**Powered waist exoskeleton for lifting, worn on the back**

**Who and why**
- Warehouse workers who lift boxes of about 15 kg all day and end the shift with sore backs.
- We are a start-up. The first ten units must reach pilot users four months after design release. After that we build 60 a year.

**Help it gives**
- 45 Nm at each hip, both at once, while the wearer straightens up.
- Hips straighten by 90° in one second.
- One lift every 20 s, with full help for up to 2 s.
- 2.5 h on one charge at an average draw of 25 W.

**Fit and freedom**
- One size for the pilot group: hips up to 345 mm wide, thighs up to 600 mm round, back length adjustable by 50 mm.
- Hips bend to 105° and go back 10°; legs spread by 25°.
- Walking must feel free. With the power off, the wearer can still walk, bend and stand up.
- No wider than 550 mm when worn, for narrow aisles.
- 4.5 kg with battery.

**Power and safety**
- 36 V battery, changed without tools.
- Must take our chargers' 5.5 × 2.1 mm plug.
- A stop control within reach of one hand that doesn't depend on software.

**Environment**
- Indoors, with dust and sweat.

**Cost**
- Parts and assembly below €4,500 a unit at 60 a year.
- Processes and suppliers are open.

# The design

## What 45 Nm does to the wearer

The thigh support sits 202 mm below the hip axis at its longest setting and 138 mm at its shortest. The short setting is the worst: 45 / 0.138 = 326 N on each thigh. The chest loop lies 340 mm above the hip axis and takes 2 × 45 / 0.340 = 265 N. Standing upright, the pelvis answers both: 2 × 326 + 265 ≈ 915 N. A padded lumbar bar level with the hips carries that, so the belt only has to locate the frame. These forces need a rigid frame from chest to thigh; only the harness is soft.

## Two hips that must walk and lift

| Drive | Walking | Cost and mass | Result |
|---|---|---|---|
| A motor at each hip | every step turns a reducer | two motors, reducers and drivers | loses |
| One motor, both hips coupled rigidly | hips can't move opposite ways | cheapest | fails |
| One motor, bevel differential | opposite hip movements cancel; the motor stands | one motor set, plus gears of about 0.36 kg (estimate) | chosen |

The differential saves no mass over two motors. It wins on free walking and on the cost aim, since motor, reducer and driver are bought once.

The drive sits on the back, with its differential about 263 mm from the hip axis. A rigid shaft would need joints round the body, so a steel rope in a sheath runs to each hip. It pulls toward extension only, which is the direction that needs help.

## From motor to hip

- **Rope:** 45 Nm on a 100 mm hip pulley is 900 N. With 0.83 assumed for the sheath, the drum sees 1,085 N. The 2.4 mm rope breaks at 4,400 N, four times that. Its bending life on the drums isn't shown; tests have to set when it is replaced. Its grooves have a 1.3 mm radius, 0.1 more than the rope's own; 1.5 would let it flatten under load.
- **Drums:** 50 mm, so each hip gets a further 2:1. The carrier needs 2 × 1,085 × 0.025 = 54 Nm.
- **Reducer:** a size 20 strain wave set, 100:1, allows 57 Nm as a repeated peak.
- **Motor:** limited to 0.79 Nm, it gives 0.79 × 100 × 0.7 = 55 Nm.
- **Lasting torque:** for the motor's heat the duty counts as 45 × √(2/20) = 14 Nm a hip. Its rated 0.54 Nm gives 0.54 × 100 × 0.7 × 0.83 = 31 Nm. The reducer's rated 28 Nm gives 23 Nm.
- **Speed:** 229°/s at the carrier is 114°/s at the hips.
- **Current:** 90 Nm at 90°/s is 141 W; divided by 0.83 × 0.7 and 36 V, that is 6.8 A before winding losses. At the full 114°/s it is 8.6 A; whether the driver's 10 A covers the windings too has to be worked out.

If motor and differential lay in line, one drum's shaft would have to pass through the motor. They lie side by side instead, 66 mm apart, joined by equal spur gears. The teeth carry 54 / 0.033 = 1,640 N on a 6 mm face. At module 1.5 and a form factor of 0.4 that is about 455 MPa at the root, so the gears are case-hardened.

Each drum shaft has a plain bush under the rope, loaded at 1,085 / (15 × 12) = 6 MPa. Both sheaths end in one beam dowelled to the gear case, so the rope forces close there and stay out of the back plate.

## A hip that fits between body and aisle

Half of 345 mm is 172.5. Pad, liner, link, plate and gaps add 22.4 mm, so the plate's outer face must stand at 195 mm or more; it stands at 197. The aisle leaves 78 mm outside it; pulley, spring, lever and encoder nest under a 48 mm cover.

The link turns inside the plate and the lever outside, on one 20 mm shaft with a 15 mm bore. The thigh force acts 111 mm inboard and bends the shaft by about 35 Nm: 65 MPa, with 42 MPa of shear from the torque. Together that is √(65² + 3 × 42²) = 98 MPa. Half of it alternates; doubled for the notch, that is 98 MPa again, and 7075-T6 endures about 160 MPa.

The pulley runs free on the fixed hub and pushes the lever toward extension only. When the wearer stands up without power, a torsion spring turns the pulley and takes up the slack. It has 156° of travel, or 136 mm of rope; the hip's whole 135° sheds 118 mm. Urethane blocks stop the link at 15° back and 120° bent.

A passive hinge below lets the thigh bar swing 30° out and 10° in. Its 10 mm pin carries the hip moment at about 400 MPa (estimate), so it is quenched and tempered steel.

## Adjusting to the wearer

Tubes slide in the struts by 60 mm, in 20 mm steps, on spring plungers. The thigh bar has five holes at 16 mm. The thigh supports lie behind the legs, and their padded straps pull in front. There is no width adjustment: it would put a joint in the arms, each of which carries a hip's full 45 Nm.

## Pieces without moulds

Sixty a year and four months rule out moulds and dies.

| Pieces | Material | Process and what it asks |
|---|---|---|
| Back plate, links, levers, pulleys, drums, shafts | 7075-T6 | milled or turned; rounded pocket corners |
| Gear case, lid, motor housing, hip hubs | 6061-T6 | milled or turned; the case's bearing seats are cut in one set-up, and so are the lid's |
| Frame arms | 7075-T6, 6.35 mm | laser-cut and rolled; tab holes drilled afterwards in a jig |
| Struts, slides, thigh tubes | 6061-T6 | drawn tube; thigh tubes bent in T4 at 42 mm radius, then aged |
| Spur gears | 16MnCr5 | hobbed, hardened, bore ground |
| Hinge pins | 42CrMo4 | turned, nickel-plated |
| Covers, cuffs, pendant | PA12 | powder printing; covers with 1 mm walls and printed bosses |
| Slide guides | acetal | turned |
| Pads, belt, straps | foam, fabric | laser-cut; formed or sewn |

Milling an arm from solid would need a block of about 320 × 260 × 140 mm, nearly all of it turned to chips. That decides for rolled plate.

Motor, reducer, bevel gears, bearings, battery, ropes, buckles and the ratchet dial are bought.

## Leads and the stop

Each hip's encoder lead runs in a 12 mm conduit, apart from the rope. The pendant hangs on the left shoulder strap, and its lead has a loose bight for the slide's travel. Its stop button breaks the gate drivers' enable line in hardware and clears a latch; only a press of the selector sets it again.

## Building and servicing it

Differential, output shaft and motor are built as units; the first two go into the gear case, and the motor is bolted on from outside. Each hip is built on its arm. Drive and boards go on the back plate, then tray, arms, lumbar bar and struts. The ropes are hooked in, the covers close, and thigh bars and harness follow.

The motor comes off the reducer by eight outside screws. A hip cover comes off with its rope in place, once the belt is unclamped from one of its screws. The battery goes in from the wearer's side, behind a door with a thumb screw.

## Check against the brief

The model that follows doesn't yet have the changes asked for below to hinge, strap or belt, and thigh bar and tube, and that holds up its release. The mass waits for the buyer's answer.

- **45 Nm a hip:** to be tested. The motor gives 55 Nm for 54 needed, gear losses not counted, and the sheath's 0.83 is an assumption. If it measures below 0.79, even the reducer's 57 Nm falls short and a larger one is needed.
- **90° in one second:** 114°/s by calculation; to be tested under load.
- **Lift every 20 s:** met for the motor's heat, 14 Nm against 31; the reducer's life at this duty is to be tested.
- **2.5 h at 25 W:** met by a new pack, 62.5 Wh from 72 Wh; once it has lost 13%, it must be replaced.
- **Hips 345 mm:** met, 349 mm between the pads. Broader wearers need other arms.
- **Thighs 600 mm:** about 660 mm by the strap tails; to be tested.
- **Back length 50 mm:** met, 60 mm.
- **Hip movement:** bending met, 120° bent and 15° back; 25° of spread is missed by calculation, since the 30° hinge lies 90 mm below and 106 mm outside the hip joint: at its stop the thigh is out by arctan(70 / 240) = 16° on the longest thigh bar and arctan(38 / 185) = 12° on the shortest. The hinge must sit level with the hip axis, which gives only arctan(83 / 172) = 26° on the shortest bar and loads the pin with 326 × 0.174 = 57 Nm instead of 326 × 0.116 = 38 Nm. Angle, pin and added width have to be worked out for all five bar holes. At full bend the thigh straps press on the belt's front, so one of the two must be reshaped.
- **Free walking, and moving without power:** to be tested. There is no brake, but bending both hips drives the reducer back; the torque this takes at the hips has to be worked out before release.
- **Width 550 mm:** met, 490 mm; that leaves the moved hinge 30 mm a side.
- **4.5 kg:** missed, about 5.2 kg (estimate). No cheap change saves 0.7 kg: does the buyer accept this for the pilot, or pay for a lighter frame, if one can be shown to save that much?
- **36 V battery, tool-free change:** met, a 36 V pack behind one thumb screw, but the device has to come off the back.
- **Charger plug:** met, a 5.5 × 2.1 mm socket.
- **Stop:** in hardware, on the left shoulder strap; reach and function to be tested.
- **Dust and sweat:** to be tested. All six ball bearing sizes are sealed. The sheaths leave the back housing through 10 mm holes, which would stand open by 2 mm all round; a rubber sleeve, bonded into the tray, closes each. The seals' drag counts in the tests of walking, bending and lifting.
- **First ten units in four months:** not shown; no piece of our own waits for a mould, but the suppliers of motor and reducer have to confirm their delivery times.
- **€4,500:** not costed; quotes at 60 a year are needed. One motor set, rolled arms and printed covers serve it.

One more weak spot remains: the thigh support gives by about 19 mm at full torque (estimate). Its bar and tube have to be made stiffer.

design.py (build123d, millimetres) builds the pieces and their assembly, and ends with product, the parts list, where each made piece names the folder of its shop programs. Its other words: bodies: what moves as one, the first standing still; joins: how the copies of a body hold; joints: a tree, each at 0 in the pose drawn; stops: copies that meet at the end of a range; loops: pins that close a linkage; couples: gears, screws, belts and cables; springs: their two ends; cables: drawn only; order: each copy with the way it comes from, and how far; show: about six seconds of the product at work; stands: false if it is held, hung or bolted down; slings: cloth or cord fast to two bodies; yearly: how many are made in a year; spec: the ratings, loads, sizes and flows of such a product; drives: what moves each axis; tolerances: datums, sizes and fits that matter, by piece. Part 1 of 4:

FILE: design.py
"""Powered waist exoskeleton: one motor, a bevel differential and a rope to each hip."""
import math
from functools import cache

from build123d import *


# ---- Pose. The trunk frame has x to the wearer's right, u (Y) up the spine and w (Z) out of the back, from the middle of the hip axis.
LEAN, FLEXION, ABDUCTION = 57, {1: 67, -1: 61}, {1: 5, -1: 0}
FLEXION_RANGE, ABDUCTION_RANGE, SWIVEL = (-15, 120), (-10, 30), 15  # the wearer's ranges
SIDES = (1, -1)  # right, left

# ---- Screws and fits
CLEAR = {3: 3.4, 4: 4.5, 5: 5.5, 6: 6.6}
PITCH = {3: 0.5, 4: 0.7, 5: 0.8, 6: 1.0, 8: 1.25}
TAPPING, PILOT = 2.9, 2.3
LEAD_IN, SLIP, PRESS, RING_PRESS, RING_SLIP = 0.5, 0.04, 0.02, (0.006, 0.012), 0.012
HEX, HEX_PLAY = 13, 0.06  # across the flats of the drum shafts
B6902, B6802, B6804, B6806, B6707, B688 = (15, 28, 7), (15, 24, 5), (20, 32, 7), (30, 42, 7), (35, 44, 5), (8, 16, 5)  # bore, outside, width

# ---- Back housing
BACK_W, SEAM_W, WALL = 190, 197, 1
BACK_HALF, BACK_U, BACK_CORNER = 100, (19, 297), 38
CROWN = [(10, 224), (45, 235), (80, 244), (125, 250), (190, 250), (250, 246), (283, 242), (305, 230)]  # u, w
PANEL = [(16, 117), (58, 157), (56, 310)]
PANEL_DEPTH, PANEL_LINE = 2.5, 256
COVER_SCREWS = [(s * x, u) for s in SIDES for x, u in ((84.5, 110), (84, 267))]
CONDUIT_U, CONDUIT_W, CONDUIT_D, CONDUIT_SEAT = 90, 210, 12, 14
SHEATH_EXIT = (97, 44, 198)
CORD_X, CORD_W, CORD_D = 34, 198.8, 3
LEAD_EXIT, LEAD_D, GROMMET_D = (-52, 296.1, 204.5), 3.5, 6
SWITCH_X, SWITCH_W, SWITCH_U, SOCKET_U = 101, 210, 172, 150
SWITCH_PLATE = (48, 17, 1.5)
BELLY_W, BELLY_U = 158, (64, 214)

# ---- Back plate
PLATE_INSET, FLOOR, RIB, SILL_RIB, RIB_H, PAD_H = 7, 1.5, 2.2, 4.5, 12, 5
RAIL_X, SILL_X, SILL_U, BAR_U = 76, 66, 68, 213.5
TAB_SCREWS = [(84.5, 183), (84.5, 214), (84.5, 245), (83, 55)]
TAB_DOWELS = [(84.5, 229), (74, 46)]
BRACKET_X, BRACKET_SCREWS_U = 64, (38, 54)
CRADLE_SCREWS = [(s * 55, 238) for s in SIDES]
DOOR_SCREW, DOOR_W, DOOR_T, DOOR_TONGUES = (0, 290), 184.3, 1.2, (20, 36)

# ---- Drive. Its frame lies on the motor's axis, with X up the spine, Y out of the back and Z to the right
MOTOR_U, AXIS_W = 106, 199
MODULE, TEETH, GEAR_Z, GEAR_W, GEAR_BORE, BACKLASH = 1.5, 44, 18, 6, 45, 0.12
CENTRES = MODULE * TEETH
GEAR_CIRCLE, SCALLOP_D, FLANGE_D, REDUCTION = 53.5, 10, 59, 100
CASE_R, CASE_WALL, CASE_FLOOR, CASE_TOP, LID_T = 37, 1.3, 10, 32, 1.3
TUBE_R, CARRIER_SEAT, LUG_R, LUG_H = 27.5, -23, 4, 6
LID_SCREWS = [(x, s * 29) for x in (-29, CENTRES + 29) for s in SIDES] + [(CENTRES / 2, -29.5)]
LID_DOWELS = [(CENTRES / 2, s * 24) for s in SIDES]
FOOT_Y = (PAD_H + BACK_W - AXIS_W, 3)
CASE_FEET, LID_FEET = [(CENTRES + 36, -18), (CENTRES + 36, 0)], [(-24, 46), (-10, 46)]  # X, Z
SPLINE_D, SPLINE_Z, SPLINE_CIRCLE, FLEX_D, FLEX_CIRCLE, FLEX_BORE = 70, (-14, -8), 62, 51, 23, 16  # size 20 strain wave set
STATOR_D, STATOR_BORE, STATOR_Z, WINDING, ROTOR_D, ROTOR_BORE = 50, 35.6, (-37, -23), 4.4, 35, 30
HOUSING_D, HOUSING_FLANGE, HOUSING_FLOOR, MOTOR_END, CAP_T = 53, 73, -16.2, -47.5, 1.5
ROTOR_SEAT, ROTOR_FLAT, WAVE_Z = -20.7, 3.2, (-13.6, -7.6)
CAP_SCREW_ANGLES, LEAD_Z = (0, 135, 225), -39.5
SIDE_TEETH, PINION_TEETH, BEVEL_FACE, SIDE_BACK, PINION_BACK, CROSS_PIN = 24, 16, 7, 15, 20, 8
PINION_SEAT, PINION_SPACER = 20.55, (11, 26)
CARRIER_D, THRUST_Z, INNER_SEAT, TRUNNION_D, TRUNNION_END, DRUM_BUSH = 50, 16, 17.2, 21, 61.8, (15, 17, 12)
ROPE_D, SHEATH_D, DRUM_PITCH, PULLEY_PITCH, GROOVE_R = 2.4, 6, 50, 100, 1.3
ROPE_X, DRUM_HUB, DRUM_TURN, FLANGE_H, GUARD_GAP = 60, (63, 69), -60, 2, 1
NIPPLE_D, NIPPLE_L, NIPPLE_SUNK, SLIT = 6, 6, 0.5, 2.6
ANCHOR_POST, ANCHOR_TOE, ANCHOR_SCREWS_Y = (12, 9, 15), (22, 5), (-17, 0)  # wide, long, high; long, thick
BEAM_X, BEAM_Y, BEAM_W, BEAM_SCREW_Z, BEAM_DOWEL_Z = CENTRES / 2, (30, 36), 18, 12.5, 20

# ---- Frame arms and hips. The hip frame lies on the arm's outer face: X up the spine, Y out of the back, Z outward.
HIP_X, HIP_R, HIP_CENTRE, ARM_T, HIP_FRONT, HIP_REAR = 197, 70, (4, -1), 6.35, 9, 11
ARM_KINK, ARM_TILT, ARM_KINK_R, ARM_ROLL_R, ARM_RIM = 74, 19, 55, 75, 3.5
HUB_FLANGE, HUB_CIRCLE, HUB_TOP = (54, 2.5), 46, 21
LINK_HEX, LEVER_HEX, SHAFT_HEAD, SHAFT_BORE = 21, 17, (30, 1.5), 15
PULLEY_Z, PULLEY_WEB, ROPE_H, ROPE_ANGLE, ANCHOR_REACH = (6, 12.5), 1.5, 9, 42, 35
LEVER_Z, FINGER_R, DOG_HALF = (21.5, 27.5), (36.5, 43.5), 6
SPRING_R, SPRING_WIRE, SPRING_LEG = 20.5, 1.5, 28
STOP_R, STOP_LUG, LUG_TOP, BUFFER = 46, 6, -0.5, (18, 10, 6)
GUARD_R, GUARD_ANGLES, GUARD_TOP = 57.5, (62, 143.5, 321), 34
HIP_COVER_SCREWS = [(-39, 42), (55, -34), (74, 40)]
BELT_SCREWS = [(50, 28), (70, 28)]
HIP_COVER_H, HIP_COVER_EDGE, HIP_COVER_CREASE, HIP_RING = 48, 10, 62, 96
FERRULE = (16, 122, -4.5)

# ---- Thigh links. The leg frame is the hip frame turned so that X runs down the thigh.
LINK_GAP, LINK_T, HINGE_X, CLEVIS_W, CLEVIS_R, CROTCH, HINGE_PIN, PIN_CORE = 1, 8, 90, 35, 10, 11, 10, 6
LINK_Z = (-ARM_T - LINK_GAP - LINK_T, -ARM_T - LINK_GAP)
HINGE_Z = LINK_Z[0] + CLEVIS_R
CROTCH_T, SHOULDER_R = 3, 4.2  # the wall that stops the thigh bar, and the round at its foot
LINER_T, HIP_PAD_T = 1, 5
LINER_Z = LINK_Z[0] - LINK_GAP - LINER_T
BAR_W, BAR_T, BAR_L, BAR_PITCH, BAR_HOLE, BUSH_D = 15, 11, 112, 16, 4.2, 12
TUBE_D, TUBE_WALL, TUBE_BEND, TUBE_BACK, TUBE_IN, COLLAR, SPIGOT_L, CROSS_AT = 19.05, 1.6, 42, 100, 106, 4, 24, 18  # bend radius
SOCKET_D, SOCKET_PLAY, SPIGOT_CORE = 20, 0.08, 10.5
EYE_W, JOURNAL, DISC_D, DISC_Y, DISC_T, DISC_SCREWS = 16, 12, 44, 17, 4, 17
THIGH_R, CUFF_T, CUFF_H, CUFF_HALF, STUD_ANGLE, SLOT_ANGLE, THIGH_STRAP_W = 80, 2.5, 72, 56, 42, 32, 38
BUCKLE_R, BUCKLE_ANGLE = 70, 70  # on the outside of the thigh, clear of the belt in a squat

# ---- Struts. The strut frame has Z along the tube and Y out of the back.
STRUT_ROOT, SPREAD, DIP = (71, 305, 185), 9.5, 3
STRUT_D, STRUT_WALL, STRUT_L, NECK_D = 31.75, 0.7, 250, 20  # all tubes are drawn in inch sizes
FOOT_COLLAR, STRAP_Z = 9, 37
FOOT_TAIL, FOOT_T, FOOT_SPIGOT, FOOT_SCREWS, KEEPER_PITCH = 56, 10, 56, (-50, -27), 30
SLIDE_D, SLIDE_WALL, SLIDE_Z, TRAVEL, NOTCH = 22.225, 0.7, (126, 284), 60, 20
PLUNGER_PITCH, PLUNGER_THREAD, SLEEVE_L, STOP_Z, SPIGOT_BORE = 0.75, 6.4, 13, 197, 28.4
PLUNGER_Z, PLUNGER_PULL, SADDLE, GUIDE_Z, CROSS_BAR_Z, CROSS_BAR_D, CROSS_BAR_WALL = 193, 5, (19, 2), 187.5, 229, 9.525, 0.7
HEAD_Z, KNOB_Z, LOOP_Z, LOOP_D, HANGER = 256, 274, 298, 6, (-22.5, 246)
KEEPER_BAR, KEEPER_GAP = (8, 3), 2  # wide, thick; off the tube
MESH_H, MESH_PITCH, MESH_OPENING = 56, 7.5, 7.6

# ---- Lumbar bar and harness
LUMBAR_U, LUMBAR_W, LUMBAR_D, BRACKET_T, ROLL_D, ROLL_L, ROLL_X = 3, 172, 22.225, 7.5, 44, 38, 40
WEBBING, SEAM, LOOP_GAP, NECK, BUCKLE_SLOT, PLATE_T = 1, 1.2, 4, 9.5, 8, 1.52
BELT_T, BELT_TILT, BELT_BACK, BELT_DEPTH, BELT_R = 1, 25, (40, 140), 330, 90
BELT_X = HIP_X + LINER_Z - BELT_T
BELT_STRAP_W, BELT_STRAP_RUN, BELT_TAIL = 38, 54, 45
RATCHET_W, RATCHET_T, DIAL_D, DIAL_H = 26, 1.5, 62, 8
CHEST_X, CHEST_FRONT, CHEST_R, CHEST_STRAP_W, BUCKLE_W, CHEST_STUD = 152, -85, 55, 20, 52, 22
CHEST_TAIL = 150  # with its run to the front, it lets the loop out by 250 mm
SHOULDER_STRAP_W, SHOULDER_PAD_W, SOFT_PAD_T, LOCK_Z, LOCK_SLOT, RISER_TAIL = 25, 48, 5, 135, 5, 85  # the harness in front of the wearer

# ---- Electrics
BATTERY, BATTERY_U, BATTERY_W, BATTERY_PLAY = (96, 70, 42), 251.7, 187, 0.4  # two rows of five 18650 cells and their board, in a case
CRADLE_T, CONTACTS, BATTERY_PAD_T = 1.4, (24, 8, 6), 2
BOARD_T, ENCODER_T, BOARD_U, DRIVER_W, CONTROLLER_W = 1.6, 1, 49, 196, 210.6
STANDOFF_D, MOTOR_CORE_D, MOTOR_PLUG_PITCH = 6, 1.8, 3.5
DRIVER_SIZE, CONTROLLER_SIZE, PLUG_NOTCH = (112, 36), (112, 32), (44, -5, 8)
CONTROLLER_SOCKETS = {"link": (37.5, 13.3), "right hip": (43.5, 1.5), "left hip": (-43.5, 1.5), "motor": (-25, 13), "pendant": (-8, 13)}
BOARD_HOLES = [(x, y) for x in (-52, 52) for y in (-9, 12)]
ENCODER_SIZE, ENCODER_OFFSET, ENCODER_HOLES = (37, 26), 5, [(-14.5, 0), (14.5, 0)]


# ======== Ways of drawing that many pieces share

def sin(degrees):
    return math.sin(math.radians(degrees))


def cos(degrees):
    return math.cos(math.radians(degrees))


def polar(r, angle):
    return r * cos(angle), r * sin(angle)


def bolt_circle(d, count, start=0):
    return [polar(d / 2, start + 360 * k / count) for k in range(count)]


def both_sides(half):
    """A symmetric outline from the corners of its right half."""
    return [*half, *[(-x, *rest) for x, *rest in reversed(half)]]


def outline(corners):
    """A face through corners (x, y) or (x, y, radius)."""
    if sum(a[0] * b[1] - a[1] * b[0] for a, b in zip(corners, [*corners[1:], corners[0]])) < 0:
        corners = corners[::-1]
    points, count = [Vector(*c[:2]) for c in corners], len(corners)
    legs = [points[(k + 1) % count] - p for k, p in enumerate(points)]
    backs = [c[2] * math.tan(math.radians(legs[k - 1].get_angle(legs[k])) / 2) if len(c) == 3 else 0 for k, c in enumerate(corners)]
    room = [min(1, leg.length / (backs[k] + backs[(k + 1) % count] or 1e-9)) for k, leg in enumerate(legs)]  # rounds that would overlap just meet
    backs = [back * min(room[k - 1], room[k]) for k, back in enumerate(backs)]
    edges = []
    for k, p in enumerate(points):
        start, end = p + legs[k].normalized() * backs[k], p + legs[k] - legs[k].normalized() * backs[(k + 1) % count]
        if backs[k] > 1e-6:
            edges.append(Edge.make_tangent_arc(p - legs[k - 1].normalized() * backs[k], legs[k - 1], start))
        if (end - start).length > 1e-6:
            edges.append(Edge.make_line(start, end))
    return Face(Wire(edges))


def rectangle(x0, x1, y0, y1, radius=0):
    return outline([(x, y, radius) if radius else (x, y) for x, y in ((x0, y0), (x1, y0), (x1, y1), (x0, y1))])


def discs(d, centres=((0, 0),)):
    return [Face(Wire.make_circle(d / 2)).moved(Pos(*c)) for c in centres]


def blended(faces, radius):
    """The faces as one, with its inside corners rounded."""
    with BuildSketch(mode=Mode.PRIVATE) as sketch:
        add(faces)
        face = sketch.face()
        inside = lambda v: sum(face.is_inside(Vector(v) + Vector(*polar(0.05, a + 1))) for a in range(0, 360, 10)) > 19
        fillet([v for v in sketch.vertices() if inside(v)], radius)
    return sketch.face()


def hexagon(flats, turn=0):
    return outline(bolt_circle(flats / cos(30), 6, turn))


def sector(r0, r1, a0, a1, radius=0):
    with BuildSketch(mode=Mode.PRIVATE) as sketch:
        with BuildLine():
            CenterArc((0, 0), r0, a0, a1 - a0)
            CenterArc((0, 0), r1, a0, a1 - a0)
            Line(polar(r0, a0), polar(r1, a0))
            Line(polar(r0, a1), polar(r1, a1))
        make_face()
        if radius:
            fillet(sketch.vertices(), radius)
    return sketch.face()


def layer(faces, z0, z1, mode=Mode.ADD, on=Plane.XY):
    """Extrudes a sketch from one height over a plane to another."""
    faces = faces if isinstance(faces, list) else [faces]
    extrude([on.offset(z0).location * f for f in faces], z1 - z0, dir=on.z_dir, mode=mode)


def cut(faces, z0, z1, on=Plane.XY):
    layer(faces, z0, z1, Mode.SUBTRACT, on)


def chamfered(profile):
    """The corners of a turned profile, in which (r, z, c) has a chamfer of c."""
    points = []
    for before, (r, z, *c), after in zip([profile[-1], *profile], profile, [*profile[1:], profile[0]]):
        for other in (before, after) if c else (None,):
            f = c[0] / math.dist((r, z), other[:2]) if c else 0
            points.append((r + f * (other[0] - r), z + f * (other[1] - z)) if c else (r, z))
    return points


def turn(profile, mode=Mode.ADD, on=Plane.XY):
    """Revolves a profile of (r, z) about the plane's normal."""
    revolve(on.location * (Plane.XZ * outline(chamfered(profile))), Axis(on.origin, on.z_dir), mode=mode)


def seat(d):
    """The radius of a bore that holds a bearing's outer ring (M7)."""
    return (d - RING_PRESS[1]) / 2


def journal(d):
    """The radius of a shaft that holds a bearing's inner ring (k5)."""
    return (d + RING_PRESS[0]) / 2


def sliding(d):
    """The radius of a shaft on which an inner ring goes by hand (g5)."""
    return (d - RING_SLIP) / 2


def tube(bore, d, z0, z1, c=0):
    """The profile of a plain ring."""
    edge = (c,) if c else ()
    return [(bore / 2, z0), (d / 2, z0, *edge), (d / 2, z1, *edge), (bore / 2, z1)]


def blind(d, centres, top, depth, on=Plane.XY, tapped=False):
    """Blind holes from the height top, downward if depth is positive; a tapped one is drilled three pitches deeper."""
    way, core = math.copysign(1, depth), d - PITCH[d] if tapped else d
    full = top - depth - way * 3 * (d - core)
    steps = [(d / 2, top - depth), (core / 2, top - depth)] if tapped else []
    for x, y in centres:
        at = Plane(on.from_local_coords((x, y, 0)), on.x_dir, on.z_dir)
        turn([(0, top), (d / 2, top), *steps, (core / 2, full), (0, full - way * 0.3 * core)], Mode.SUBTRACT, at)


def dowel_holes(d, centres, top, depth, on=Plane.XY):
    """Blind holes, reamed for a pressed dowel."""
    cut(discs(d - PRESS, centres), top - depth, top, on)
    blind(d - 0.2, centres, top, depth + 0.6, on)


def lead_in(d, z, way, centre=(0, 0), on=Plane.XY):
    """Chamfers the mouth of a bore that opens upward (1) or downward (-1)."""
    turn([(0, z), (d / 2 + LEAD_IN, z), (d / 2, z - way * LEAD_IN), (0, z - way * LEAD_IN)], Mode.SUBTRACT, Plane(on.location * Pos(*centre)))


def hex_end(z0, z1, flats=HEX):
    """Mills a hexagon on a shaft."""
    cut(discs(32)[0] - hexagon(flats - HEX_PLAY), z0, z1)


def radial(angle, z=0):
    """A plane through the Z axis whose normal points outward at that angle."""
    return Plane((0, 0, z), x_dir=(0, 0, 1), z_dir=(*polar(1, angle), 0))


ALONG_X = Plane.YZ  # sketch in (y, z)
ALONG_Y = Plane(x_dir=(0, 0, 1), z_dir=(0, 1, 0), origin=(0, 0, 0))  # sketch in (z, x)


class Strip:
    """Sheet or webbing whose middle runs through corners (y, z, radius); s is the length along it, counted from start."""

    def __init__(self, corners, thickness, start=0):
        points = [Vector(0, *c[:2]) for c in corners]
        headings = [math.degrees(math.atan2((b - a).Z, (b - a).Y)) for a, b in zip(points, points[1:])]
        angles = [(b - a + 180) % 360 - 180 for a, b in zip(headings, headings[1:])]
        backs = [0, *[c[2] * abs(sin(a / 2) / cos(a / 2)) for c, a in zip(corners[1:], angles)], 0]
        self.thickness, self.zones, s = thickness, [], start  # a zone: from, to, its first place, radius, angle
        for k, heading in enumerate(headings):
            run = (points[k + 1] - points[k]).length - backs[k] - backs[k + 1]
            place = Pos(points[k]) * Rot(heading, 0, 0) * Pos(0, backs[k], 0)
            self.zones.append((s, s := s + run, place, 0, 0))
            if k < len(angles):
                radius = corners[k + 1][2]
                self.zones.append((s, s := s + radius * math.radians(abs(angles[k])), place * Pos(0, run, 0), radius, angles[k]))
        self.start, self.end = start, s

    def at(self, s):
        """The place on the middle surface at s: Y along the strip, Z square to it."""
        s0, s1, place, radius, angle = next((z for z in self.zones if s <= z[1]), self.zones[-1])
        if not radius:
            return place * Pos(0, s - s0, 0)
        r = math.copysign(radius, angle)
        return place * Pos(0, 0, r) * Rot(angle * (s - s0) / (s1 - s0), 0, 0) * Pos(0, 0, -r)

    def point(self, x, s, h=0):
        return (self.at(s) * Pos(x, 0, h)).position

    def band(self, x0, x1, below=None, above=None):
        """The strip at one width."""
        heights = (-self.thickness / 2, self.thickness / 2) if below is None else (below, above)
        edges = [Edge.make_line(*[self.point(x0, s, h) for h in heights]) for s in (self.start, self.end)]
        for s0, s1, _, radius, _ in self.zones:
            for h in heights:
                a, m, b = (self.point(x0, s, h) for s in (s0, (s0 + s1) / 2, s1))
                edges.append(Edge.make_three_point_arc(a, m, b) if radius else Edge.make_line(a, b))
        return Solid.extrude(Face(Wire(edges)), (x1 - x0, 0, 0))

    def formed(self, blank, over=0):
        """The flat blank, a face in (x, s), bent along the strip; to cut a window with, it stands over on both faces."""
        box, half = blank.bounding_box(), self.thickness / 2 + over
        past = half + 1
        shares = lambda count: [k / count for k in range(count + 1)]
        steps = lambda edge: shares(8 + round(edge.length / 3))
        curve = lambda edge, h: Edge.make_spline([self.point(p.X, p.Y, h) for p in edge.positions(steps(edge))], parameters=steps(edge))
        rim = Shell([Face.make_surface_from_curves(curve(e, -past), curve(e, past)) for e in blank.outer_wire().edges()])
        parts = self.band(box.min.X - 200, box.max.X + 200, -half, half).split(rim, keep=Keep.ALL)
        return min(parts, key=lambda solid: solid.volume)

    def length_at(self, y, z):
        """The s that lies nearest to a point."""
        low, high = self.start, self.end
        for count in (400, 40, 40):
            step = (high - low) / count
            s = min((low + k * step for k in range(count + 1)), key=lambda s: (self.point(0, s) - Vector(0, y, z)).length)
            low, high = s - step, s + step
        return round(s, 2)


def beside(corners, gap):
    """The corners of a strip that runs beside another, so far along its Z."""
    points = [Vector(*c[:2]) for c in corners]
    normals = [Vector(a.Y - b.Y, b.X - a.X).normalized() for a, b in zip(points, points[1:])]
    turns = zip([normals[0], *normals], [*normals, normals[-1]])
    return [(*tuple(p + (m + n) * gap / (1 + m.dot(n)))[:2], *[r - gap * math.copysign(1, m.cross(n).Z) for r in c[2:]]) for p, c, (m, n) in zip(points, corners, turns)]


def looped(corners, first=None, last=None):
    """Webbing whose ends turn back round a bar. Each end is (gap, neck, bends, run): it returns so far along Z,
    closes onto the strap so far behind the turn (if at all), and runs so far on past so many bends."""
    toward = lambda a, b, run: tuple(Vector(*a[:2]) + (Vector(*b[:2]) - Vector(*a[:2])).normalized() * run)[:2]

    def returned(gap, neck, bends, run, way):
        radius, wide = max(1.5 * WEBBING, (abs(gap) - WEBBING) / 2), beside(corners, gap)[::-way]
        back = beside(corners, math.copysign(SEAM, gap) if neck else gap)[::-way][:bends + 2]
        closing = [(*toward(*wide[:2], neck), 3), (*toward(*back[:2], neck + 1.3 * abs(gap)), 3)] if neck else []
        return [(*corners[::-way][0], radius), (*wide[0], radius), *closing, *back[1:-1], toward(*back[-2:], run)][::way]
    return [*(returned(*first, -1) if first else corners[:1]), *corners[1:-1], *(returned(*last, 1) if last else corners[-1:])]


# ======== Back housing, in the trunk frame

def arch(u, crown, inset):
    """The cover's section at u: full shoulders under a low crown."""
    half, high = BACK_HALF + 3 - inset, crown - BACK_W - inset
    points = [(half * math.copysign(abs(cos(a)) ** 0.92, cos(a)), u, BACK_W + high * abs(sin(a)) ** 0.92) for a in (0, 5, 14, 28, 46, 67, 90, 113, 134, 152, 166, 175, 180)]
    return Wire([Edge.make_spline(points, [(0, 0, 1), (0, 0, -1)]), Edge.make_line(points[-1], points[0])])


@cache
def vault(inset):
    return Solid.make_loft([arch(u, w, inset) for u, w in CROWN])


def back_plan(inset, w=0, low=0, high=0):
    return rectangle(inset - BACK_HALF, BACK_HALF - inset, BACK_U[0] + inset + low, BACK_U[1] - inset - high, BACK_CORNER - inset).moved(Pos(0, 0, w))


@cache
def back_body(inset):
    """The cover's outer body, or with an inset the room in it."""
    with BuildPart() as body:
        loft([back_plan(inset, SEAM_W), back_plan(inset + 3, SEAM_W + 60, low=22, high=4)])
        add(vault(inset), mode=Mode.INTERSECT)
    return body.part


def panel(grow):
    return outline(both_sides([(x + grow, u - grow) for x, u in PANEL]))


def switch_pad(grow):
    long, high, _ = SWITCH_PLATE
    u = (SWITCH_U + SOCKET_U) / 2
    return rectangle(u - long / 2 - grow, u + long / 2 + grow, SWITCH_W - high / 2 - grow, SWITCH_W + high / 2 + grow, 4 + grow)


def make_back_cover():
    with BuildPart() as floor:  # the wall under the sunk panel
        layer(panel(WALL + 0.4), SEAM_W, 260)
        add(vault(PANEL_DEPTH + WALL), mode=Mode.SUBTRACT)
    with BuildPart() as recess:
        layer(panel(0), SEAM_W, 260)
        add(vault(PANEL_DEPTH), mode=Mode.SUBTRACT)
    with BuildPart() as line:
        layer(rectangle(-PANEL[2][0], PANEL[2][0], PANEL_LINE, PANEL_LINE + 1.2), SEAM_W, 260)
        add(vault(PANEL_DEPTH + 0.5), mode=Mode.SUBTRACT)
    with BuildPart() as room:
        add(back_body(WALL))
        add(floor.part, mode=Mode.SUBTRACT)
        cut(discs(7.5, COVER_SCREWS), SEAM_W, 260)
    with BuildPart() as webs:
        drum_guard_web(6, 26, AXIS_W + 9, 260)
        add(back_body(WALL / 2), mode=Mode.INTERSECT)
    with BuildPart() as cover:
        add(back_body(0))
        add([room.part, recess.part, line.part], mode=Mode.SUBTRACT)
        layer(discs(7.5, COVER_SCREWS), BACK_W + FLOOR, SEAM_W)
        blind(PILOT, COVER_SCREWS, BACK_W + FLOOR, -11)
        layer(switch_pad(3), SWITCH_X - 12, SWITCH_X, on=ALONG_X)
        cut(back_plan(PLATE_INSET - 0.5) & rectangle(0, 100, 130, 200), SEAM_W, BACK_W + RIB_H + 0.5)
        cut(switch_pad(1), SWITCH_X - 13, SWITCH_X - 2.6, ALONG_X)
        cut(switch_pad(0.2), SWITCH_X - 1, SWITCH_X + 1, ALONG_X)
        cut(discs(12.4, [(SWITCH_U, SWITCH_W)]) + discs(8.4, [(SOCKET_U, SWITCH_W)]), SWITCH_X - 4, SWITCH_X, ALONG_X)
        cut([conduit_hole(), conduit_gate(0)], -110, 110, ALONG_X)  # every way through the wall is open to the seam
        cut([rectangle(BACK_W, CORD_W + 1.9, s * CORD_X - 1.9, s * CORD_X + 1.9, 1.9) for s in SIDES], BACK_U[1] - 6, BACK_U[1] + 1, ALONG_Y)
        cut([*discs(GROMMET_D), rectangle(-1.9, 1.9, 0, 11)], -3, 3, LEAD_PORT)
        for s in SIDES:
            cut([*discs(SHEATH_D + 4), rectangle(-SHEATH_D / 2 - 2, SHEATH_D / 2 + 2, -SHEATH_D / 2 - 2, 0)], -14, 14, sheath_port(s))
        add(webs.part)
        for s in SIDES:
            layer(drum_guard(0, 80), s * (ROPE_X - 3), s * (ROPE_X + 3), on=ALONG_X)
    return cover.part


LEAD_PORT = Plane(LEAD_EXIT, x_dir=(1, 0, 0), z_dir=(0, 60, 7))
DRUM_U, GUARD_BORE = MOTOR_U + CENTRES, DRUM_PITCH / 2 + FLANGE_H + GUARD_GAP


def drum_guard(a0, a1):
    """In (u, w): keeps a slack rope in the drum's groove."""
    return Pos(DRUM_U, AXIS_W) * sector(GUARD_BORE, GUARD_BORE + WALL, a0, a1)


def drum_guard_web(u0, u1, w0, w1):
    face = rectangle(DRUM_U + u0, DRUM_U + u1, w0, w1) - discs(2 * GUARD_BORE + WALL, [(DRUM_U, AXIS_W)])[0]
    for s in SIDES:
        layer(face, s * ROPE_X - WALL / 2, s * ROPE_X + WALL / 2, on=ALONG_X)


def conduit_hole():
    return discs(CONDUIT_SEAT, [(CONDUIT_U, CONDUIT_W)])[0]


def conduit_gate(play):
    """The notch under a conduit, which a tongue of the tray shuts."""
    half = CONDUIT_SEAT / 2 - play
    return rectangle(CONDUIT_U - half, CONDUIT_U + half, SEAM_W - 1, CONDUIT_W - 8 * play)


def sheath_port(s):
    x, u, w = SHEATH_EXIT
    return Plane((s * x, u, w), x_dir=(3, s * 4, 0), z_dir=(s * 0.76, -0.57, -0.32))  # Z runs out with the sheath, Y up into the cover


def tab_plans(grow):
    """Where the frame arms lie against the back plate."""
    return [rectangle(s * (x0 - grow), s * 110, u0 - grow, u1 + grow) for s in SIDES for x0, u0, u1 in ((55, 10, 65), (76, 160, 261))]


def battery_window(grow=0):
    wide, long = (size / 2 + BATTERY_PLAY + grow for size in BATTERY[:2])
    return rectangle(-wide, wide, BATTERY_U - long, BATTERY_U + long, 3.5 + grow)


def door_tongues(grow=0):
    """They reach through the end wall of the tray's belly."""
    return [rectangle(s * (DOOR_TONGUES[0] - grow), s * (DOOR_TONGUES[1] + grow), BELLY_U[1] - 3.5 - grow, BELLY_U[1] + 4, 1) for s in SIDES]


def make_back_tray():
    under = BACK_W - WALL
    belly = lambda half, ends, w, inset: rectangle(inset - half, half - inset, BELLY_U[0] + ends + inset, BELLY_U[1] - ends - inset, 9 - inset).moved(Pos(0, 0, w))
    with BuildPart() as tongues:
        layer(conduit_gate(0.3) - conduit_hole(), -110, 110, on=ALONG_X)
        add(back_body(0), mode=Mode.INTERSECT)
        add(back_body(WALL + 0.6), mode=Mode.SUBTRACT)
    with BuildPart() as tray:
        loft([back_plan(3, under), back_plan(0, SEAM_W - 3), back_plan(0, SEAM_W - 0.5), back_plan(0.5, SEAM_W)], ruled=True)
        loft([back_plan(3.7, BACK_W), back_plan(1.2, SEAM_W - 3), back_plan(1.6, SEAM_W)], ruled=True, mode=Mode.SUBTRACT)
        loft([belly(75.5, 0, under, 0), belly(75.5, 0, 170, 0), belly(54, 2, BELLY_W, 0)], ruled=True)
        loft([belly(75.5, 0, BACK_W, WALL), belly(75.5, 0, 170.6, WALL), belly(54.7, 2, BELLY_W + WALL, WALL)], ruled=True, mode=Mode.SUBTRACT)
        cut(tab_plans(0.5), under - 5, BACK_W + 0.4)
        cut([*discs(CLEAR[3], [*COVER_SCREWS, DOOR_SCREW]), battery_window()], under, BACK_W)
        cut(door_tongues(0.3), DOOR_W - 0.2, DOOR_W + DOOR_T + 0.2)
        for s in SIDES:
            cut(discs(NECK_D + 1.5), -FOOT_TAIL - 1, 0, Plane(strut_frame(s)))
            cut(discs(SHEATH_D + 4), -14, 14, sheath_port(s))
            layer(drum_guard(195, 359), s * (ROPE_X - 3), s * (ROPE_X + 3), on=ALONG_X)
        drum_guard_web(-22, 22, BELLY_W + 4, 181)
        add(tongues.part)
    return tray.part


def make_switch_plate():
    with BuildPart() as plate:
        layer(switch_pad(0), 0, SWITCH_PLATE[2])
        cut(discs(12.4, [(SWITCH_U, SWITCH_W)]) + discs(8.4, [(SOCKET_U, SWITCH_W)]), 0, SWITCH_PLATE[2])
    return plate.part


# ======== Frame arms and hip covers, in the right hip's frame

ARM_DROP = (BACK_W - ARM_T / 2 - ARM_KINK) * sin(ARM_TILT) / cos(ARM_TILT)
ARM = Strip([(-HIP_R - 8, -ARM_T / 2), (ARM_KINK, -ARM_T / 2, ARM_KINK_R), (BACK_W - ARM_T / 2, -ARM_T / 2 - ARM_DROP, ARM_ROLL_R), (BACK_W - ARM_T / 2, 45 - HIP_X)], ARM_T, -HIP_R - 8)
TAB = ARM.end + 45  # a point of a tab at x lies at s = TAB - x
ANCHOR_AT = Rot(0, 0, -ROPE_ANGLE) * Pos(-PULLEY_PITCH / 2, ANCHOR_REACH)
ANCHOR_HOLES = [(0, y) for y in ANCHOR_SCREWS_Y]
ANCHOR_SCREWS = [tuple((ANCHOR_AT * Pos(*p)).position)[:2] for p in ANCHOR_HOLES]
GUARD_POSTS, HUB_SCREWS = [polar(GUARD_R, a) for a in GUARD_ANGLES], bolt_circle(HUB_CIRCLE, 6)
ARM_HOLES = {CLEAR[4]: ANCHOR_SCREWS, CLEAR[3]: HIP_COVER_SCREWS + GUARD_POSTS, 4: HUB_SCREWS + BELT_SCREWS}
BRACKET_SCREWS = [(BRACKET_X, u) for u in BRACKET_SCREWS_U]
STOPS = [Rot(0, 0, 180 + a) * Pos(STOP_R, way * (STOP_LUG + BUFFER[1]) / 2) for a, way in zip(FLEXION_RANGE, (-1, 1))]  # the middles of the buffers


def hip_plan(inset, top):
    """Round about the axis, with a tongue toward the back."""
    r = HIP_R - inset
    front = tuple(Vector(*HIP_CENTRE) + Vector(*polar(r, -HIP_FRONT)))[:2]
    with BuildSketch(mode=Mode.PRIVATE) as plan:
        add(discs(2 * r, [HIP_CENTRE]))
        add(outline([(0, 0), front, (front[0] + (top - front[1]) * sin(HIP_FRONT) / cos(HIP_FRONT), top), (inset - 30 + top * sin(HIP_REAR), top), (inset - 30, 0)]))
        fillet([v for v in plan.vertices() if v.X < 0 and 40 < v.Y < HIP_R], 22 + inset)
    return plan.face()


def arm_blank():
    fork = [(-16, 70), (-13, 100), (-9, 140, 200), (6, 208, 150), (27, TAB - 88, 20), (31, TAB - 58, 5), (62, TAB - 58, 5), (64, 236, 40), (48, 196, 100), (39, 138, 9),
            (92, 174, 150), (166, 230, 20), (174, TAB - 77, 6), (254, TAB - 77, 6), (256, 238, 15), (170, 196, 200), (116, 150, 80), (88, 90), (60, 60)]
    with BuildSketch(mode=Mode.PRIVATE) as blank:
        add(hip_plan(-1, 112))
        add(outline(fork))
    return blank.face()


@cache
def arm_windows():
    """Under the cover only a rim is left round the leg that holds the hub: the stop lug's window, one beside it, and the conduit's way in the tongue"""
    long, thick, _ = BUFFER
    (a, b), (c, d) = ([tuple((stop * Pos(x, 0)).position)[:2] for x in (-30, 60)] for stop in STOPS)
    with BuildSketch(mode=Mode.PRIVATE) as swept:
        add((hip_plan(ARM_RIM - 1, 112) & outline([a, b, (-100, -100), d, c])) - discs(HUB_FLANGE[0] + 1)[0])
        fillet([v for v in swept.vertices() if min(abs((stop.inverse() * Pos(v)).position.Y) for stop in STOPS) < 0.01], 3.5)
        add([stop * rectangle(-long / 2 - 0.1, long / 2 + 0.1, -thick / 2, thick / 2) for stop in STOPS])
    next_to = outline([(28.5, 23, 6), (28.5, -9, 10), (40, -29, 4), (65, -29, 4), (70, -15, 67), (76, 23, 4)])
    return [swept.face(), next_to], outline([(35, 57, 30), (35, 33, 6), (68, 33, 3), (70, 47, 4), (78, 47, 3), (88, 120, 16), (54, 120, 12), (40, 90, 30)])


def tab_holes():
    """In (u, -x), by diameter. They are drilled after rolling, in a jig that holds the arm by the hub's bore."""
    return {CLEAR[5]: [(u, -x) for x, u in TAB_SCREWS + BRACKET_SCREWS], 4.1: [(u, -x) for x, u in TAB_DOWELS]}


def make_frame_arm(s=1):
    flat, tongue = arm_windows()
    with BuildPart() as arm:
        add(ARM.formed(arm_blank()))
        add(ARM.formed(tongue, 1), mode=Mode.SUBTRACT)
        cut([*flat, *discs(B6707[0] + 0.2), *[f for d, centres in ARM_HOLES.items() for f in discs(d, centres)]], -ARM_T, 0)
        cut([f for d, centres in tab_holes().items() for f in discs(d, centres)], -ARM_T, ARM_T, Plane(ARM.at(ARM.end) * Pos(0, 45)))
    return arm.part if s > 0 else mirror(arm.part, Plane.YZ)


def handed(part, s):
    """The right piece as it is, or its mirror image for the left."""
    return part if s > 0 else mirror(part, Plane.XZ)


def hip_body(inset):
    """The hip cover's outer body, or with an inset the room in it."""
    side = beside([(115, -37), (134, 16), (HIP_COVER_CREASE, HIP_COVER_H, 60), (-80, HIP_COVER_H)], inset)
    with BuildPart() as body:
        layer(hip_plan(inset + 1, 150), -37, HIP_COVER_H - inset)
        layer(outline([*side, (-80, side[0][1])]), -80, 120, Mode.INTERSECT, ALONG_X)
        corner = max((e for e in body.edges() if e.center().Y > 110 and e.bounding_box().size.Z > 35), key=lambda e: e.center().X)
        fillet(corner, 22 - inset)
        crown = [f for f in body.faces() if f.normal_at().Z > 0.8]
        fillet([e for f in crown for e in f.edges() if sum(e in g.edges() for g in crown) == 1], HIP_COVER_EDGE - inset)
    return body.part


@cache
def hip_cover():
    with BuildPart() as cover:
        add(hip_body(0))
        add(hip_body(WALL), mode=Mode.SUBTRACT)
        add(ARM.band(-90, 130, -45, ARM_T / 2), mode=Mode.SUBTRACT)
        layer(discs(7, HIP_COVER_SCREWS), 0, 14)
        for x, y in HIP_COVER_SCREWS:  # webs from the bosses to the wall
            with BuildPart(mode=Mode.PRIVATE) as web:
                layer(Pos(x, y) * Rot(0, 0, math.degrees(math.atan2(y, x)) if x < 60 else -10) * rectangle(0, 16, -1.2, 1.2), 0, 14)
                add(hip_body(WALL / 2), mode=Mode.INTERSECT)
            add(web.part)
        blind(PILOT, HIP_COVER_SCREWS, 0, -11.5)
        turn(tube(HIP_RING - 4, HIP_RING + 4, HIP_COVER_H - 1.8, HIP_COVER_H - 0.8))
        turn(tube(HIP_RING - 1.4, HIP_RING + 1.4, HIP_COVER_H - 0.6, HIP_COVER_H), Mode.SUBTRACT)
        cut([*discs(9.2), rectangle(-SHEATH_D / 2 - 0.2, SHEATH_D / 2 + 0.2, 0, 25)], -6, 15, FERRULE_AT)  # open to the rim, so that the cover comes off its sheath
    return cover.part


FERRULE_AT = Plane(FERRULE, x_dir=(1, 0, 0), z_dir=(0, cos(ARM_TILT), -sin(ARM_TILT)))


def make_hip_cover(s=1):
    return handed(hip_cover(), s)


def make_hip_liner(s=1):
    """Keeps the turning link off the wearer. Its rim leaves the link's sweep free, its middle bears on the shaft's head, and a block carries the belt."""
    rim = (hip_plan(1, 94) - hip_plan(1 + LINER_T, 100)) & outline([(0, 0), (-90, 55), (-40, 60), (90, 60), (90, -65)])
    with BuildPart() as liner:
        layer(hip_plan(1, 94), LINER_Z, LINER_Z + LINER_T)
        layer(list(rim.faces()), LINER_Z, LINER_Z + 7)
        layer(discs(SHAFT_BORE + 5), LINER_Z, LINK_Z[0] - 0.3)
        layer([*discs(9, HIP_COVER_SCREWS), belt_plate(-2.5)], LINER_Z, -ARM_T)
        cut(discs(6.4, HIP_COVER_SCREWS), LINER_Z, -ARM_T - 2)
        cut(discs(CLEAR[3], HIP_COVER_SCREWS) + discs(CLEAR[4], BELT_SCREWS), LINER_Z, -ARM_T)
    return handed(liner.part, s)


def belt_plate(grow=0):
    (x0, y), (x1, _) = BELT_SCREWS
    r = 7 + grow
    return rectangle(x0 - r, x1 + r, y - r, y + r, r - 0.5)


def belt_clamp_blank():
    return (belt_plate() - discs(CLEAR[4], BELT_SCREWS)).face()


def make_belt_clamp():
    with BuildPart() as clamp:
        layer(belt_clamp_blank(), -PLATE_T / 2, PLATE_T / 2)
    return clamp.part


def hip_pad_blank():
    """Notched over the cover's screws and the belt's clamp."""
    (x, y), _ = BELT_SCREWS
    notches = [*discs(20, HIP_COVER_SCREWS[:2]), rectangle(x - 9, 100, y - 9, y + 21, 6)]
    return (outline([(-58, -30, 30), (10, -72, 45), (72, -25, 30), (88, 88, 15), (-6, 88, 20), (-62, 30, 40)]) - notches).face()


def make_hip_pad():
    with BuildPart() as pad:
        layer(hip_pad_blank(), -HIP_PAD_T / 2, HIP_PAD_T / 2)
    return pad.part


# ======== Struts

def strut_frame(s):
    x, u, w = STRUT_ROOT
    return Pos(s * x, u, w) * Rot(0, 0, -s * SPREAD) * Rot(-DIP, 0, 0) * Plane((0, 0, 0), (-1, 0, 0), (0, 1, 0)).location


STRUT_BORE, SLIDE_BORE = STRUT_D - 2 * STRUT_WALL, SLIDE_D - 2 * SLIDE_WALL
FOOT_FLAT = Plane(Pos(0, BACK_W - STRUT_ROOT[2], 0) * Rot(-DIP, 0, 0) * ALONG_Y.location)  # lies against the back plate
FOOT_HOLES = [(z, 0) for z in FOOT_SCREWS]
STRUT_FOOT = [(0, -FOOT_TAIL), (NECK_D / 2, -FOOT_TAIL, 2), (NECK_D / 2, -1), (STRUT_D / 2, 2), (STRUT_D / 2, FOOT_COLLAR, 0.6), (STRUT_BORE / 2 - 0.1, FOOT_COLLAR), (STRUT_BORE / 2 - 0.1, FOOT_SPIGOT, 0.3),
              (7.5, FOOT_SPIGOT), (7.5, -6), (0, -10.5)]
KEEPER_HOLES = [(STRAP_Z + s * KEEPER_PITCH / 2, 0) for s in SIDES]
GUIDE_BORE, GUIDE_D = SLIDE_D + 0.3, STRUT_BORE - 0.2
SLEEVE = tube(GUIDE_BORE, GUIDE_D, GUIDE_Z, GUIDE_Z + SLEEVE_L, LEAD_IN)
GUIDE_FOOT, GUIDE_RELIEF = CROSS_BAR_Z - 9, (25, STRUT_L - 10)
GUIDE = [(GUIDE_BORE / 2, GUIDE_RELIEF[1]), (GUIDE_RELIEF[0] / 2, GUIDE_RELIEF[1] - 2), (GUIDE_RELIEF[0] / 2, GUIDE_FOOT), (GUIDE_D / 2, GUIDE_FOOT, LEAD_IN), (GUIDE_D / 2, STRUT_L), (STRUT_D / 2, STRUT_L), (STRUT_D / 2, HEAD_Z - 3), (STRUT_D / 2 - 3, HEAD_Z), (GUIDE_BORE / 2, HEAD_Z, LEAD_IN)]


def bar_socket(s):
    """The plane whose normal runs from the right (1) or left strut along the cross bar."""
    return Plane((0, 0, CROSS_BAR_Z), x_dir=(0, 1, 0), z_dir=(s * cos(SPREAD), 0, -sin(SPREAD)))


def spigot_room():
    """The hollow of the spigot, which leaves a flat wall for the keeper's screws."""
    with BuildSketch(mode=Mode.PRIVATE) as room:
        Circle(SPIGOT_BORE / 2)
        add(rectangle(-15, 15, -15, -11), mode=Mode.SUBTRACT)
        fillet([v for v in room.vertices() if v.Y < -10], 6.5)
    return room.face()


def make_strut_foot():
    with BuildPart() as foot:
        turn(STRUT_FOOT)
        cut(spigot_room(), 4.5, FOOT_SPIGOT)
        cut(rectangle(-FOOT_TAIL - 5, -13, -15, 15), 0, 10, FOOT_FLAT)
        cut(rectangle(-FOOT_TAIL - 5, FOOT_SCREWS[1] + 6, -15, 15), -25, -FOOT_T, FOOT_FLAT)
        cut(discs(5, FOOT_HOLES), -20, 0, FOOT_FLAT)
        cut(discs(4, KEEPER_HOLES), -20, 0, ALONG_Y)
    return foot.part


def make_strut(s=1):
    with BuildPart() as strut:
        turn(tube(STRUT_BORE, STRUT_D, FOOT_COLLAR, STRUT_L))
        cut(discs(8.5, [(PLUNGER_Z, 0)]), 0, 20, ALONG_Y)
        cut(discs(CLEAR[4], [*KEEPER_HOLES, (STOP_Z, 0)]), -20, 0, ALONG_Y)
        cut(discs(9.8), 0, 25, bar_socket(s))
    return strut.part


def make_plunger_sleeve():
    with BuildPart() as sleeve:
        turn(SLEEVE)
        cut(discs(8, [(PLUNGER_Z, 0)]), 0, 20, ALONG_Y)
        cut(discs(4, [(STOP_Z, 0)]), -20, 0, ALONG_Y)
    return sleeve.part


def make_plunger_saddle():
    with BuildPart() as saddle:
        turn(tube(8.3, SADDLE[0], 0, STRUT_D / 2 + SADDLE[1], 0.6), on=ALONG_Y)
        cut(discs(STRUT_D), -SADDLE[0], SADDLE[0])
    return saddle.part


def make_strap_keeper():
    """A bar on two feet, round which a strap is looped."""
    (wide, thick), near = KEEPER_BAR, STRUT_D / 2 + KEEPER_GAP
    with BuildPart() as keeper:
        layer(discs(wide, KEEPER_HOLES), -near - thick, -10, on=ALONG_Y)
        layer(rectangle(-wide / 2, wide / 2, -near - thick, -near, 1.2), STRAP_Z - KEEPER_PITCH / 2, STRAP_Z + KEEPER_PITCH / 2)
        cut(discs(STRUT_D), 0, 2 * STRAP_Z)
        cut(discs(CLEAR[4], KEEPER_HOLES), -near - thick, 0, ALONG_Y)
    return keeper.part


def make_slide_guide():
    with BuildPart() as guide:
        turn(GUIDE)
        for s in SIDES:
            cut(discs(9.8), 5, 25, bar_socket(s))
    return guide.part


NOTCHES = [(PLUNGER_Z - k * NOTCH, 0) for k in range(TRAVEL // NOTCH + 1)]


def make_slide_tube():
    with BuildPart() as slide:
        turn(tube(SLIDE_BORE, SLIDE_D, *SLIDE_Z))
        cut(discs(5.2, NOTCHES), 0, 20, ALONG_Y)
        cut(discs(CLEAR[5], [(KNOB_Z, 0)]), -20, 20, ALONG_Y)
        with BuildSketch(ALONG_Y):
            with Locations((STOP_Z - TRAVEL / 2, 0)):
                SlotCenterToCenter(TRAVEL - 0.2, 4.2)
        extrude(amount=-20, mode=Mode.SUBTRACT)
    return slide.part


def make_strap_head():
    """The shoulder strap hangs from its lower bar and the lifter from its upper one, so that both rise with the slide."""
    top, (y, z), cheek = SLIDE_Z[1], HANGER, SHOULDER_STRAP_W / 2 + 1
    with BuildPart() as head:
        turn([(0, HEAD_Z), (12.8, HEAD_Z), (13.5, HEAD_Z + 4), (13.5, top + 2, 1), (0, top + 2)])
        layer(discs(13, [(KNOB_Z, 0)]), -17, 17, on=ALONG_Y)
        layer(rectangle(-5, 5, top - 7, top + 2), -cheek - 3, cheek + 3, on=ALONG_X)
        for s in SIDES:
            layer(outline([(-5, top - 7), (5, top - 7), (5, LOOP_Z + 5, 4.5), (-5, LOOP_Z + 5, 4.5)]), s * cheek, s * (cheek + 3), on=ALONG_X)
            layer(outline([(y - 7, z - 1, 4), (y + 2, z - 7, 4), (-5, HEAD_Z + 1), (-5, HEAD_Z + 11, 2), (-14, HEAD_Z + 11, 3)]), s * cheek, s * (cheek + 3), on=ALONG_X)
        layer([rectangle(-13, -5, HEAD_Z + 1, HEAD_Z + 11, 2), *discs(LOOP_D, [(0, LOOP_Z), HANGER])], -cheek, cheek, on=ALONG_X)
        cut(discs(STRUT_D + 1), z - 10, HEAD_Z)
        cut(discs(SLIDE_D + 0.3), HEAD_Z, top)
        cut(discs(CLEAR[5], [(KNOB_Z, 0)]), -20, 20, ALONG_Y)
        cut(Pos(KNOB_Z, 0) * hexagon(8.3), -20, -13.5, ALONG_Y)
    return head.part


def make_star_knob():
    with BuildPart() as knob:
        turn([(0, -35), (2.5, -35), (2.5, 0), (6, 0), (6, 2), (14, 4), (14, 8), (9, 11), (0, 11)])
        cut(discs(13, bolt_circle(31, 4, 45)), 1, 12)
    return knob.part


def make_plunger_body():
    with BuildPart() as body:
        turn([(2.55, -PLUNGER_THREAD), (4, -PLUNGER_THREAD), (4, 0), (8, 0), (8, 3), (6.5, 4), (6.5, 14), (2.55, 14), (2.55, 12), (4.1, 12), (4.1, 5), (2.55, 5)])
    return body.part


def make_plunger_pin():
    with BuildPart() as pin:
        turn([(0, -PLUNGER_THREAD - 4), (2.5, -PLUNGER_THREAD - 4, 0.6), (2.5, 5), (4, 5), (4, 7), (2.5, 7), (2.5, 14), (7, 14), (12.5, 17), (12.5, 21, 1.5), (0, 22.5)])
    return pin.part


CROSS_BAR_AT = (strut_frame(1) * Pos(0, 0, CROSS_BAR_Z)).position
CROSS_BAR_HALF = round(CROSS_BAR_AT.X - 12.7, 1)


def make_cross_bar():
    with BuildPart() as bar:
        turn(tube(CROSS_BAR_D - 2 * CROSS_BAR_WALL, CROSS_BAR_D, -CROSS_BAR_HALF, CROSS_BAR_HALF))
    return bar.part


MESH_R = CROSS_BAR_D / 2 + 0.5
MESH = Strip([(-MESH_H - 8, -MESH_R), (MESH_R, -MESH_R, MESH_R - 0.6), (MESH_R, 5)], 1, -MESH_H - 8)


def mesh_blank():
    top = CROSS_BAR_HALF - 5
    return outline(both_sides([(top - MESH_H * sin(SPREAD), -MESH_H - 3), (top, 0), (top, MESH.end - 2)]))


def mesh_rows():
    """The rows of diamond openings: first centre, step, count."""
    step, rows = 1.4 * MESH_PITCH, []
    for k in range(9):
        y = -9 - k * step / 2
        count = 2 * int((CROSS_BAR_HALF - 12 + y * sin(SPREAD)) / step + k % 2 / 2) + 1 - k % 2
        rows.append(((-(count - 1) * step / 2, y), step, count))
    return rows


def make_mesh():
    opening = outline(bolt_circle(MESH_OPENING, 4))
    with BuildPart() as mesh:
        add(MESH.formed(mesh_blank()))
        cut([Pos(x + k * step, y) * opening for (x, y), step, count in mesh_rows() for k in range(count)], -MESH_R - 1, 1 - MESH_R)
    return mesh.part


# ======== Lumbar bar

BRACKET_TOP = BACK_W - ARM_T


def make_lumbar_bracket():
    """In (u, w); the bar is bonded in its eye."""
    with BuildPart() as bracket:
        layer(blended([*discs(LUMBAR_D + 7, [(LUMBAR_U, LUMBAR_W)]), outline([(LUMBAR_U, LUMBAR_W - 9), (60, BRACKET_TOP - 10), (60, BRACKET_TOP), (LUMBAR_U, BRACKET_TOP)])], 4), -BRACKET_T / 2, BRACKET_T / 2)
        cut([*discs(LUMBAR_D + 0.1, [(LUMBAR_U, LUMBAR_W)]), rectangle(19, 32.5, BRACKET_TOP - 13.5, BRACKET_TOP - 3.5, 4.5)], -BRACKET_T, BRACKET_T)
        cut(discs(5, [(0, u) for u in BRACKET_SCREWS_U]), 160, BACK_W, ALONG_Y)
    return bracket.part

def make_lumbar_bar():
    with BuildPart() as bar:
        turn(tube(SLIDE_BORE, LUMBAR_D, -BRACKET_X - BRACKET_T / 2, BRACKET_X + BRACKET_T / 2))
    return bar.part


def make_bar_cap():
    with BuildPart() as cap:
        turn([(0, 1), (8.6, 1), (8.6, -7), (SLIDE_BORE / 2 + 0.2, -7, LEAD_IN), (SLIDE_BORE / 2 + 0.2, 0), (12.5, 0), (12.5, 2.5, 1), (0, 2.5)])
    return cap.part


def make_lumbar_roll():
    with BuildPart() as roll:
        turn(tube(LUMBAR_D - 0.6, ROLL_D, -ROLL_L / 2, ROLL_L / 2))
        fillet(roll.edges().filter_by(GeomType.CIRCLE).filter_by(lambda e: e.radius > LUMBAR_D / 2 + 1), 4)
    return roll.part


# ======== Thigh links

BAR_EYE = [(5, 10.5, 10), (-4, 12.8, 4), (-9.2, 12.8, 2), (-9.2, -4.2, 8), (-4.4, -14.6, 2), (0, -14.6, 3)]  # its ears meet the crotch at 10 degrees in and 30 out
BAR_HOLES = [(BAR_L - k * BAR_PITCH, 0) for k in range(5)]
TUBE_BORE = TUBE_D - 2 * TUBE_WALL
SPIGOT = [(TUBE_BORE / 2 - 0.1, COLLAR), (TUBE_BORE / 2 - 0.1, COLLAR + SPIGOT_L, LEAD_IN), (SPIGOT_CORE / 2, COLLAR + SPIGOT_L)]
PLUG_END = -BAR_W - 5
PLUG = [(CLEAR[4] / 2, PLUG_END), (SOCKET_D / 2, PLUG_END, 1), (SOCKET_D / 2, COLLAR), *SPIGOT, (SPIGOT_CORE / 2, 10), (2, 10 - 0.3 * (SPIGOT_CORE - 4)), (2, -2), (CLEAR[4] / 2, -2)]
PIVOT = [(0, -EYE_W - 0.2), ((JOURNAL - SLIP * 2) / 2, -EYE_W - 0.2, LEAD_IN), ((JOURNAL - SLIP * 2) / 2, 0), (TUBE_D / 2, 0, LEAD_IN), (TUBE_D / 2, COLLAR), *SPIGOT, (SPIGOT_CORE / 2, 7), (0, 7 - 0.3 * SPIGOT_CORE)]
SWIVEL_DISC = [(0, -11), (10, -11, 2), (10, DISC_Y - DISC_T), (DISC_D / 2, DISC_Y - DISC_T, 1), (DISC_D / 2, DISC_Y), (7, DISC_Y), (7, 13), (0, 8.8)]
DISC_POCKETS = [Rot(0, 0, a) * outline([(9.5, -9.5, 2.5), (15.5, -12.5, 2.5), (20.5, 0, 20), (15.5, 12.5, 2.5), (9.5, 9.5, 2.5)]) for a in (0, 180)]  # under the cuff
PIN_BORE = (7.5, 2 - CLEVIS_W / 2)  # from the head to near the groove
HINGE_BOLT = [(PIN_CORE / 2, -CLEVIS_W / 2 - 2.6), (4.98, -CLEVIS_W / 2 - 2.6, LEAD_IN), (4.98, -CLEVIS_W / 2 - 1.15), (4, -CLEVIS_W / 2 - 1.15), (4, -CLEVIS_W / 2 - 0.05), (4.98, -CLEVIS_W / 2 - 0.05),
              (4.98, CLEVIS_W / 2), (7, CLEVIS_W / 2), (7, CLEVIS_W / 2 + 2, LEAD_IN), (PIN_BORE[0] / 2, CLEVIS_W / 2 + 2), (PIN_BORE[0] / 2, PIN_BORE[1]), (PIN_CORE / 2, PIN_BORE[1] - 0.3 * (PIN_BORE[0] - PIN_CORE))]
BUSH_FLANGE = 1
CLEVIS_GAP = BAR_W + 2 * BUSH_FLANGE + 0.2


def make_hip_link():
    """Solid, since the cuff twists it; a lug on its face runs between the buffers."""
    (low, high), shoulder = LINK_Z, HINGE_X - CROTCH - CROTCH_T
    neck = both_sides([(13, 0), (10, 58, 40), (CLEVIS_W / 2, 76, 8), (CLEVIS_W / 2, HINGE_X + CLEVIS_R)])
    side = [(low, -20), (high, -20), (high, shoulder, SHOULDER_R), (HINGE_Z + CLEVIS_R, shoulder, 1), (HINGE_Z + CLEVIS_R, HINGE_X + CLEVIS_R, CLEVIS_R), (low, HINGE_X + CLEVIS_R, CLEVIS_R)]
    with BuildPart() as link:
        layer(blended([outline([(x, y, *r) for y, x, *r in neck]), *discs(SHAFT_HEAD[0] + 5)], 15), low, HINGE_Z + CLEVIS_R)
        layer(outline(side), -25, 25, Mode.INTERSECT, ALONG_Y)
        layer(rectangle(STOP_R - BUFFER[0] / 2, STOP_R + BUFFER[0] / 2, -STOP_LUG / 2, STOP_LUG / 2, 1), high, LUG_TOP)
        cut(rectangle(HINGE_X - CROTCH, 120, -CLEVIS_GAP / 2, CLEVIS_GAP / 2, 2.5), low, 12)
        cut(rectangle(HINGE_X - CROTCH, HINGE_X - CROTCH + 5.4, -BAR_W / 2 - 2.6, BAR_W / 2 + 2.6, 2.5), low, 12)  # frees the corners for the bar's ears
        cut(discs(SHAFT_HEAD[0] + 0.4), low, low + SHAFT_HEAD[1])
        cut(hexagon(LINK_HEX), low, high)
        cut(discs(HINGE_PIN, [(HINGE_Z, HINGE_X)]), -25, 25, ALONG_Y)
    return link.part


def make_thigh_bar():
    """X runs down the bar from the pin, Y inward; two ears stop against the link's crotch."""
    end, half = BAR_L + 11, BAR_T / 2
    with BuildPart() as bar:
        layer(outline([*BAR_EYE, (15, -half, 10), (end, -half, 3), (end, half, 3), (15, half, 10)]), -BAR_W / 2, BAR_W / 2)
        cut(discs(BUSH_D - PRESS) + discs(BAR_HOLE, BAR_HOLES), -BAR_W, BAR_W)
    return bar.part


def make_hinge_pin():
    with BuildPart() as pin:
        turn(HINGE_BOLT)
    return pin.part


def make_bush(bore, d, long, flange):
    """A flanged plain bearing; its flange stands on z = 0."""
    with BuildPart() as bush:
        turn([(bore / 2 + 0.02, BUSH_FLANGE - long), (d / 2, BUSH_FLANGE - long), (d / 2, 0), (flange / 2, 0), (flange / 2, BUSH_FLANGE), (bore / 2 + 0.02, BUSH_FLANGE)])
    return bush.part


def make_tube_plug():
    """A closed socket round the bar takes the cuff's twist; the screw only sets the length."""
    with BuildPart() as plug:
        turn(PLUG)
        cut(rectangle(-(BAR_T + SOCKET_PLAY) / 2, (BAR_T + SOCKET_PLAY) / 2, -BAR_W - SOCKET_PLAY, 0), -SOCKET_D, SOCKET_D, ALONG_X)
        cut(discs(4, [(0, COLLAR + CROSS_AT)]), -10, 10, ALONG_X)
    return plug.part


def make_cuff_pivot():
    with BuildPart() as pivot:
        turn(PIVOT)
        cut(discs(4, [(0, COLLAR + CROSS_AT)]), -10, 10, ALONG_X)
        cut(discs(6.8, [(-EYE_W / 2, 0)]), -10, 10, ALONG_Y)
    return pivot.part


TUBE_LEGS = (TUBE_BACK - BAR_W / 2 - COLLAR - TUBE_BEND, TUBE_IN - EYE_W / 2 - COLLAR - TUBE_BEND)
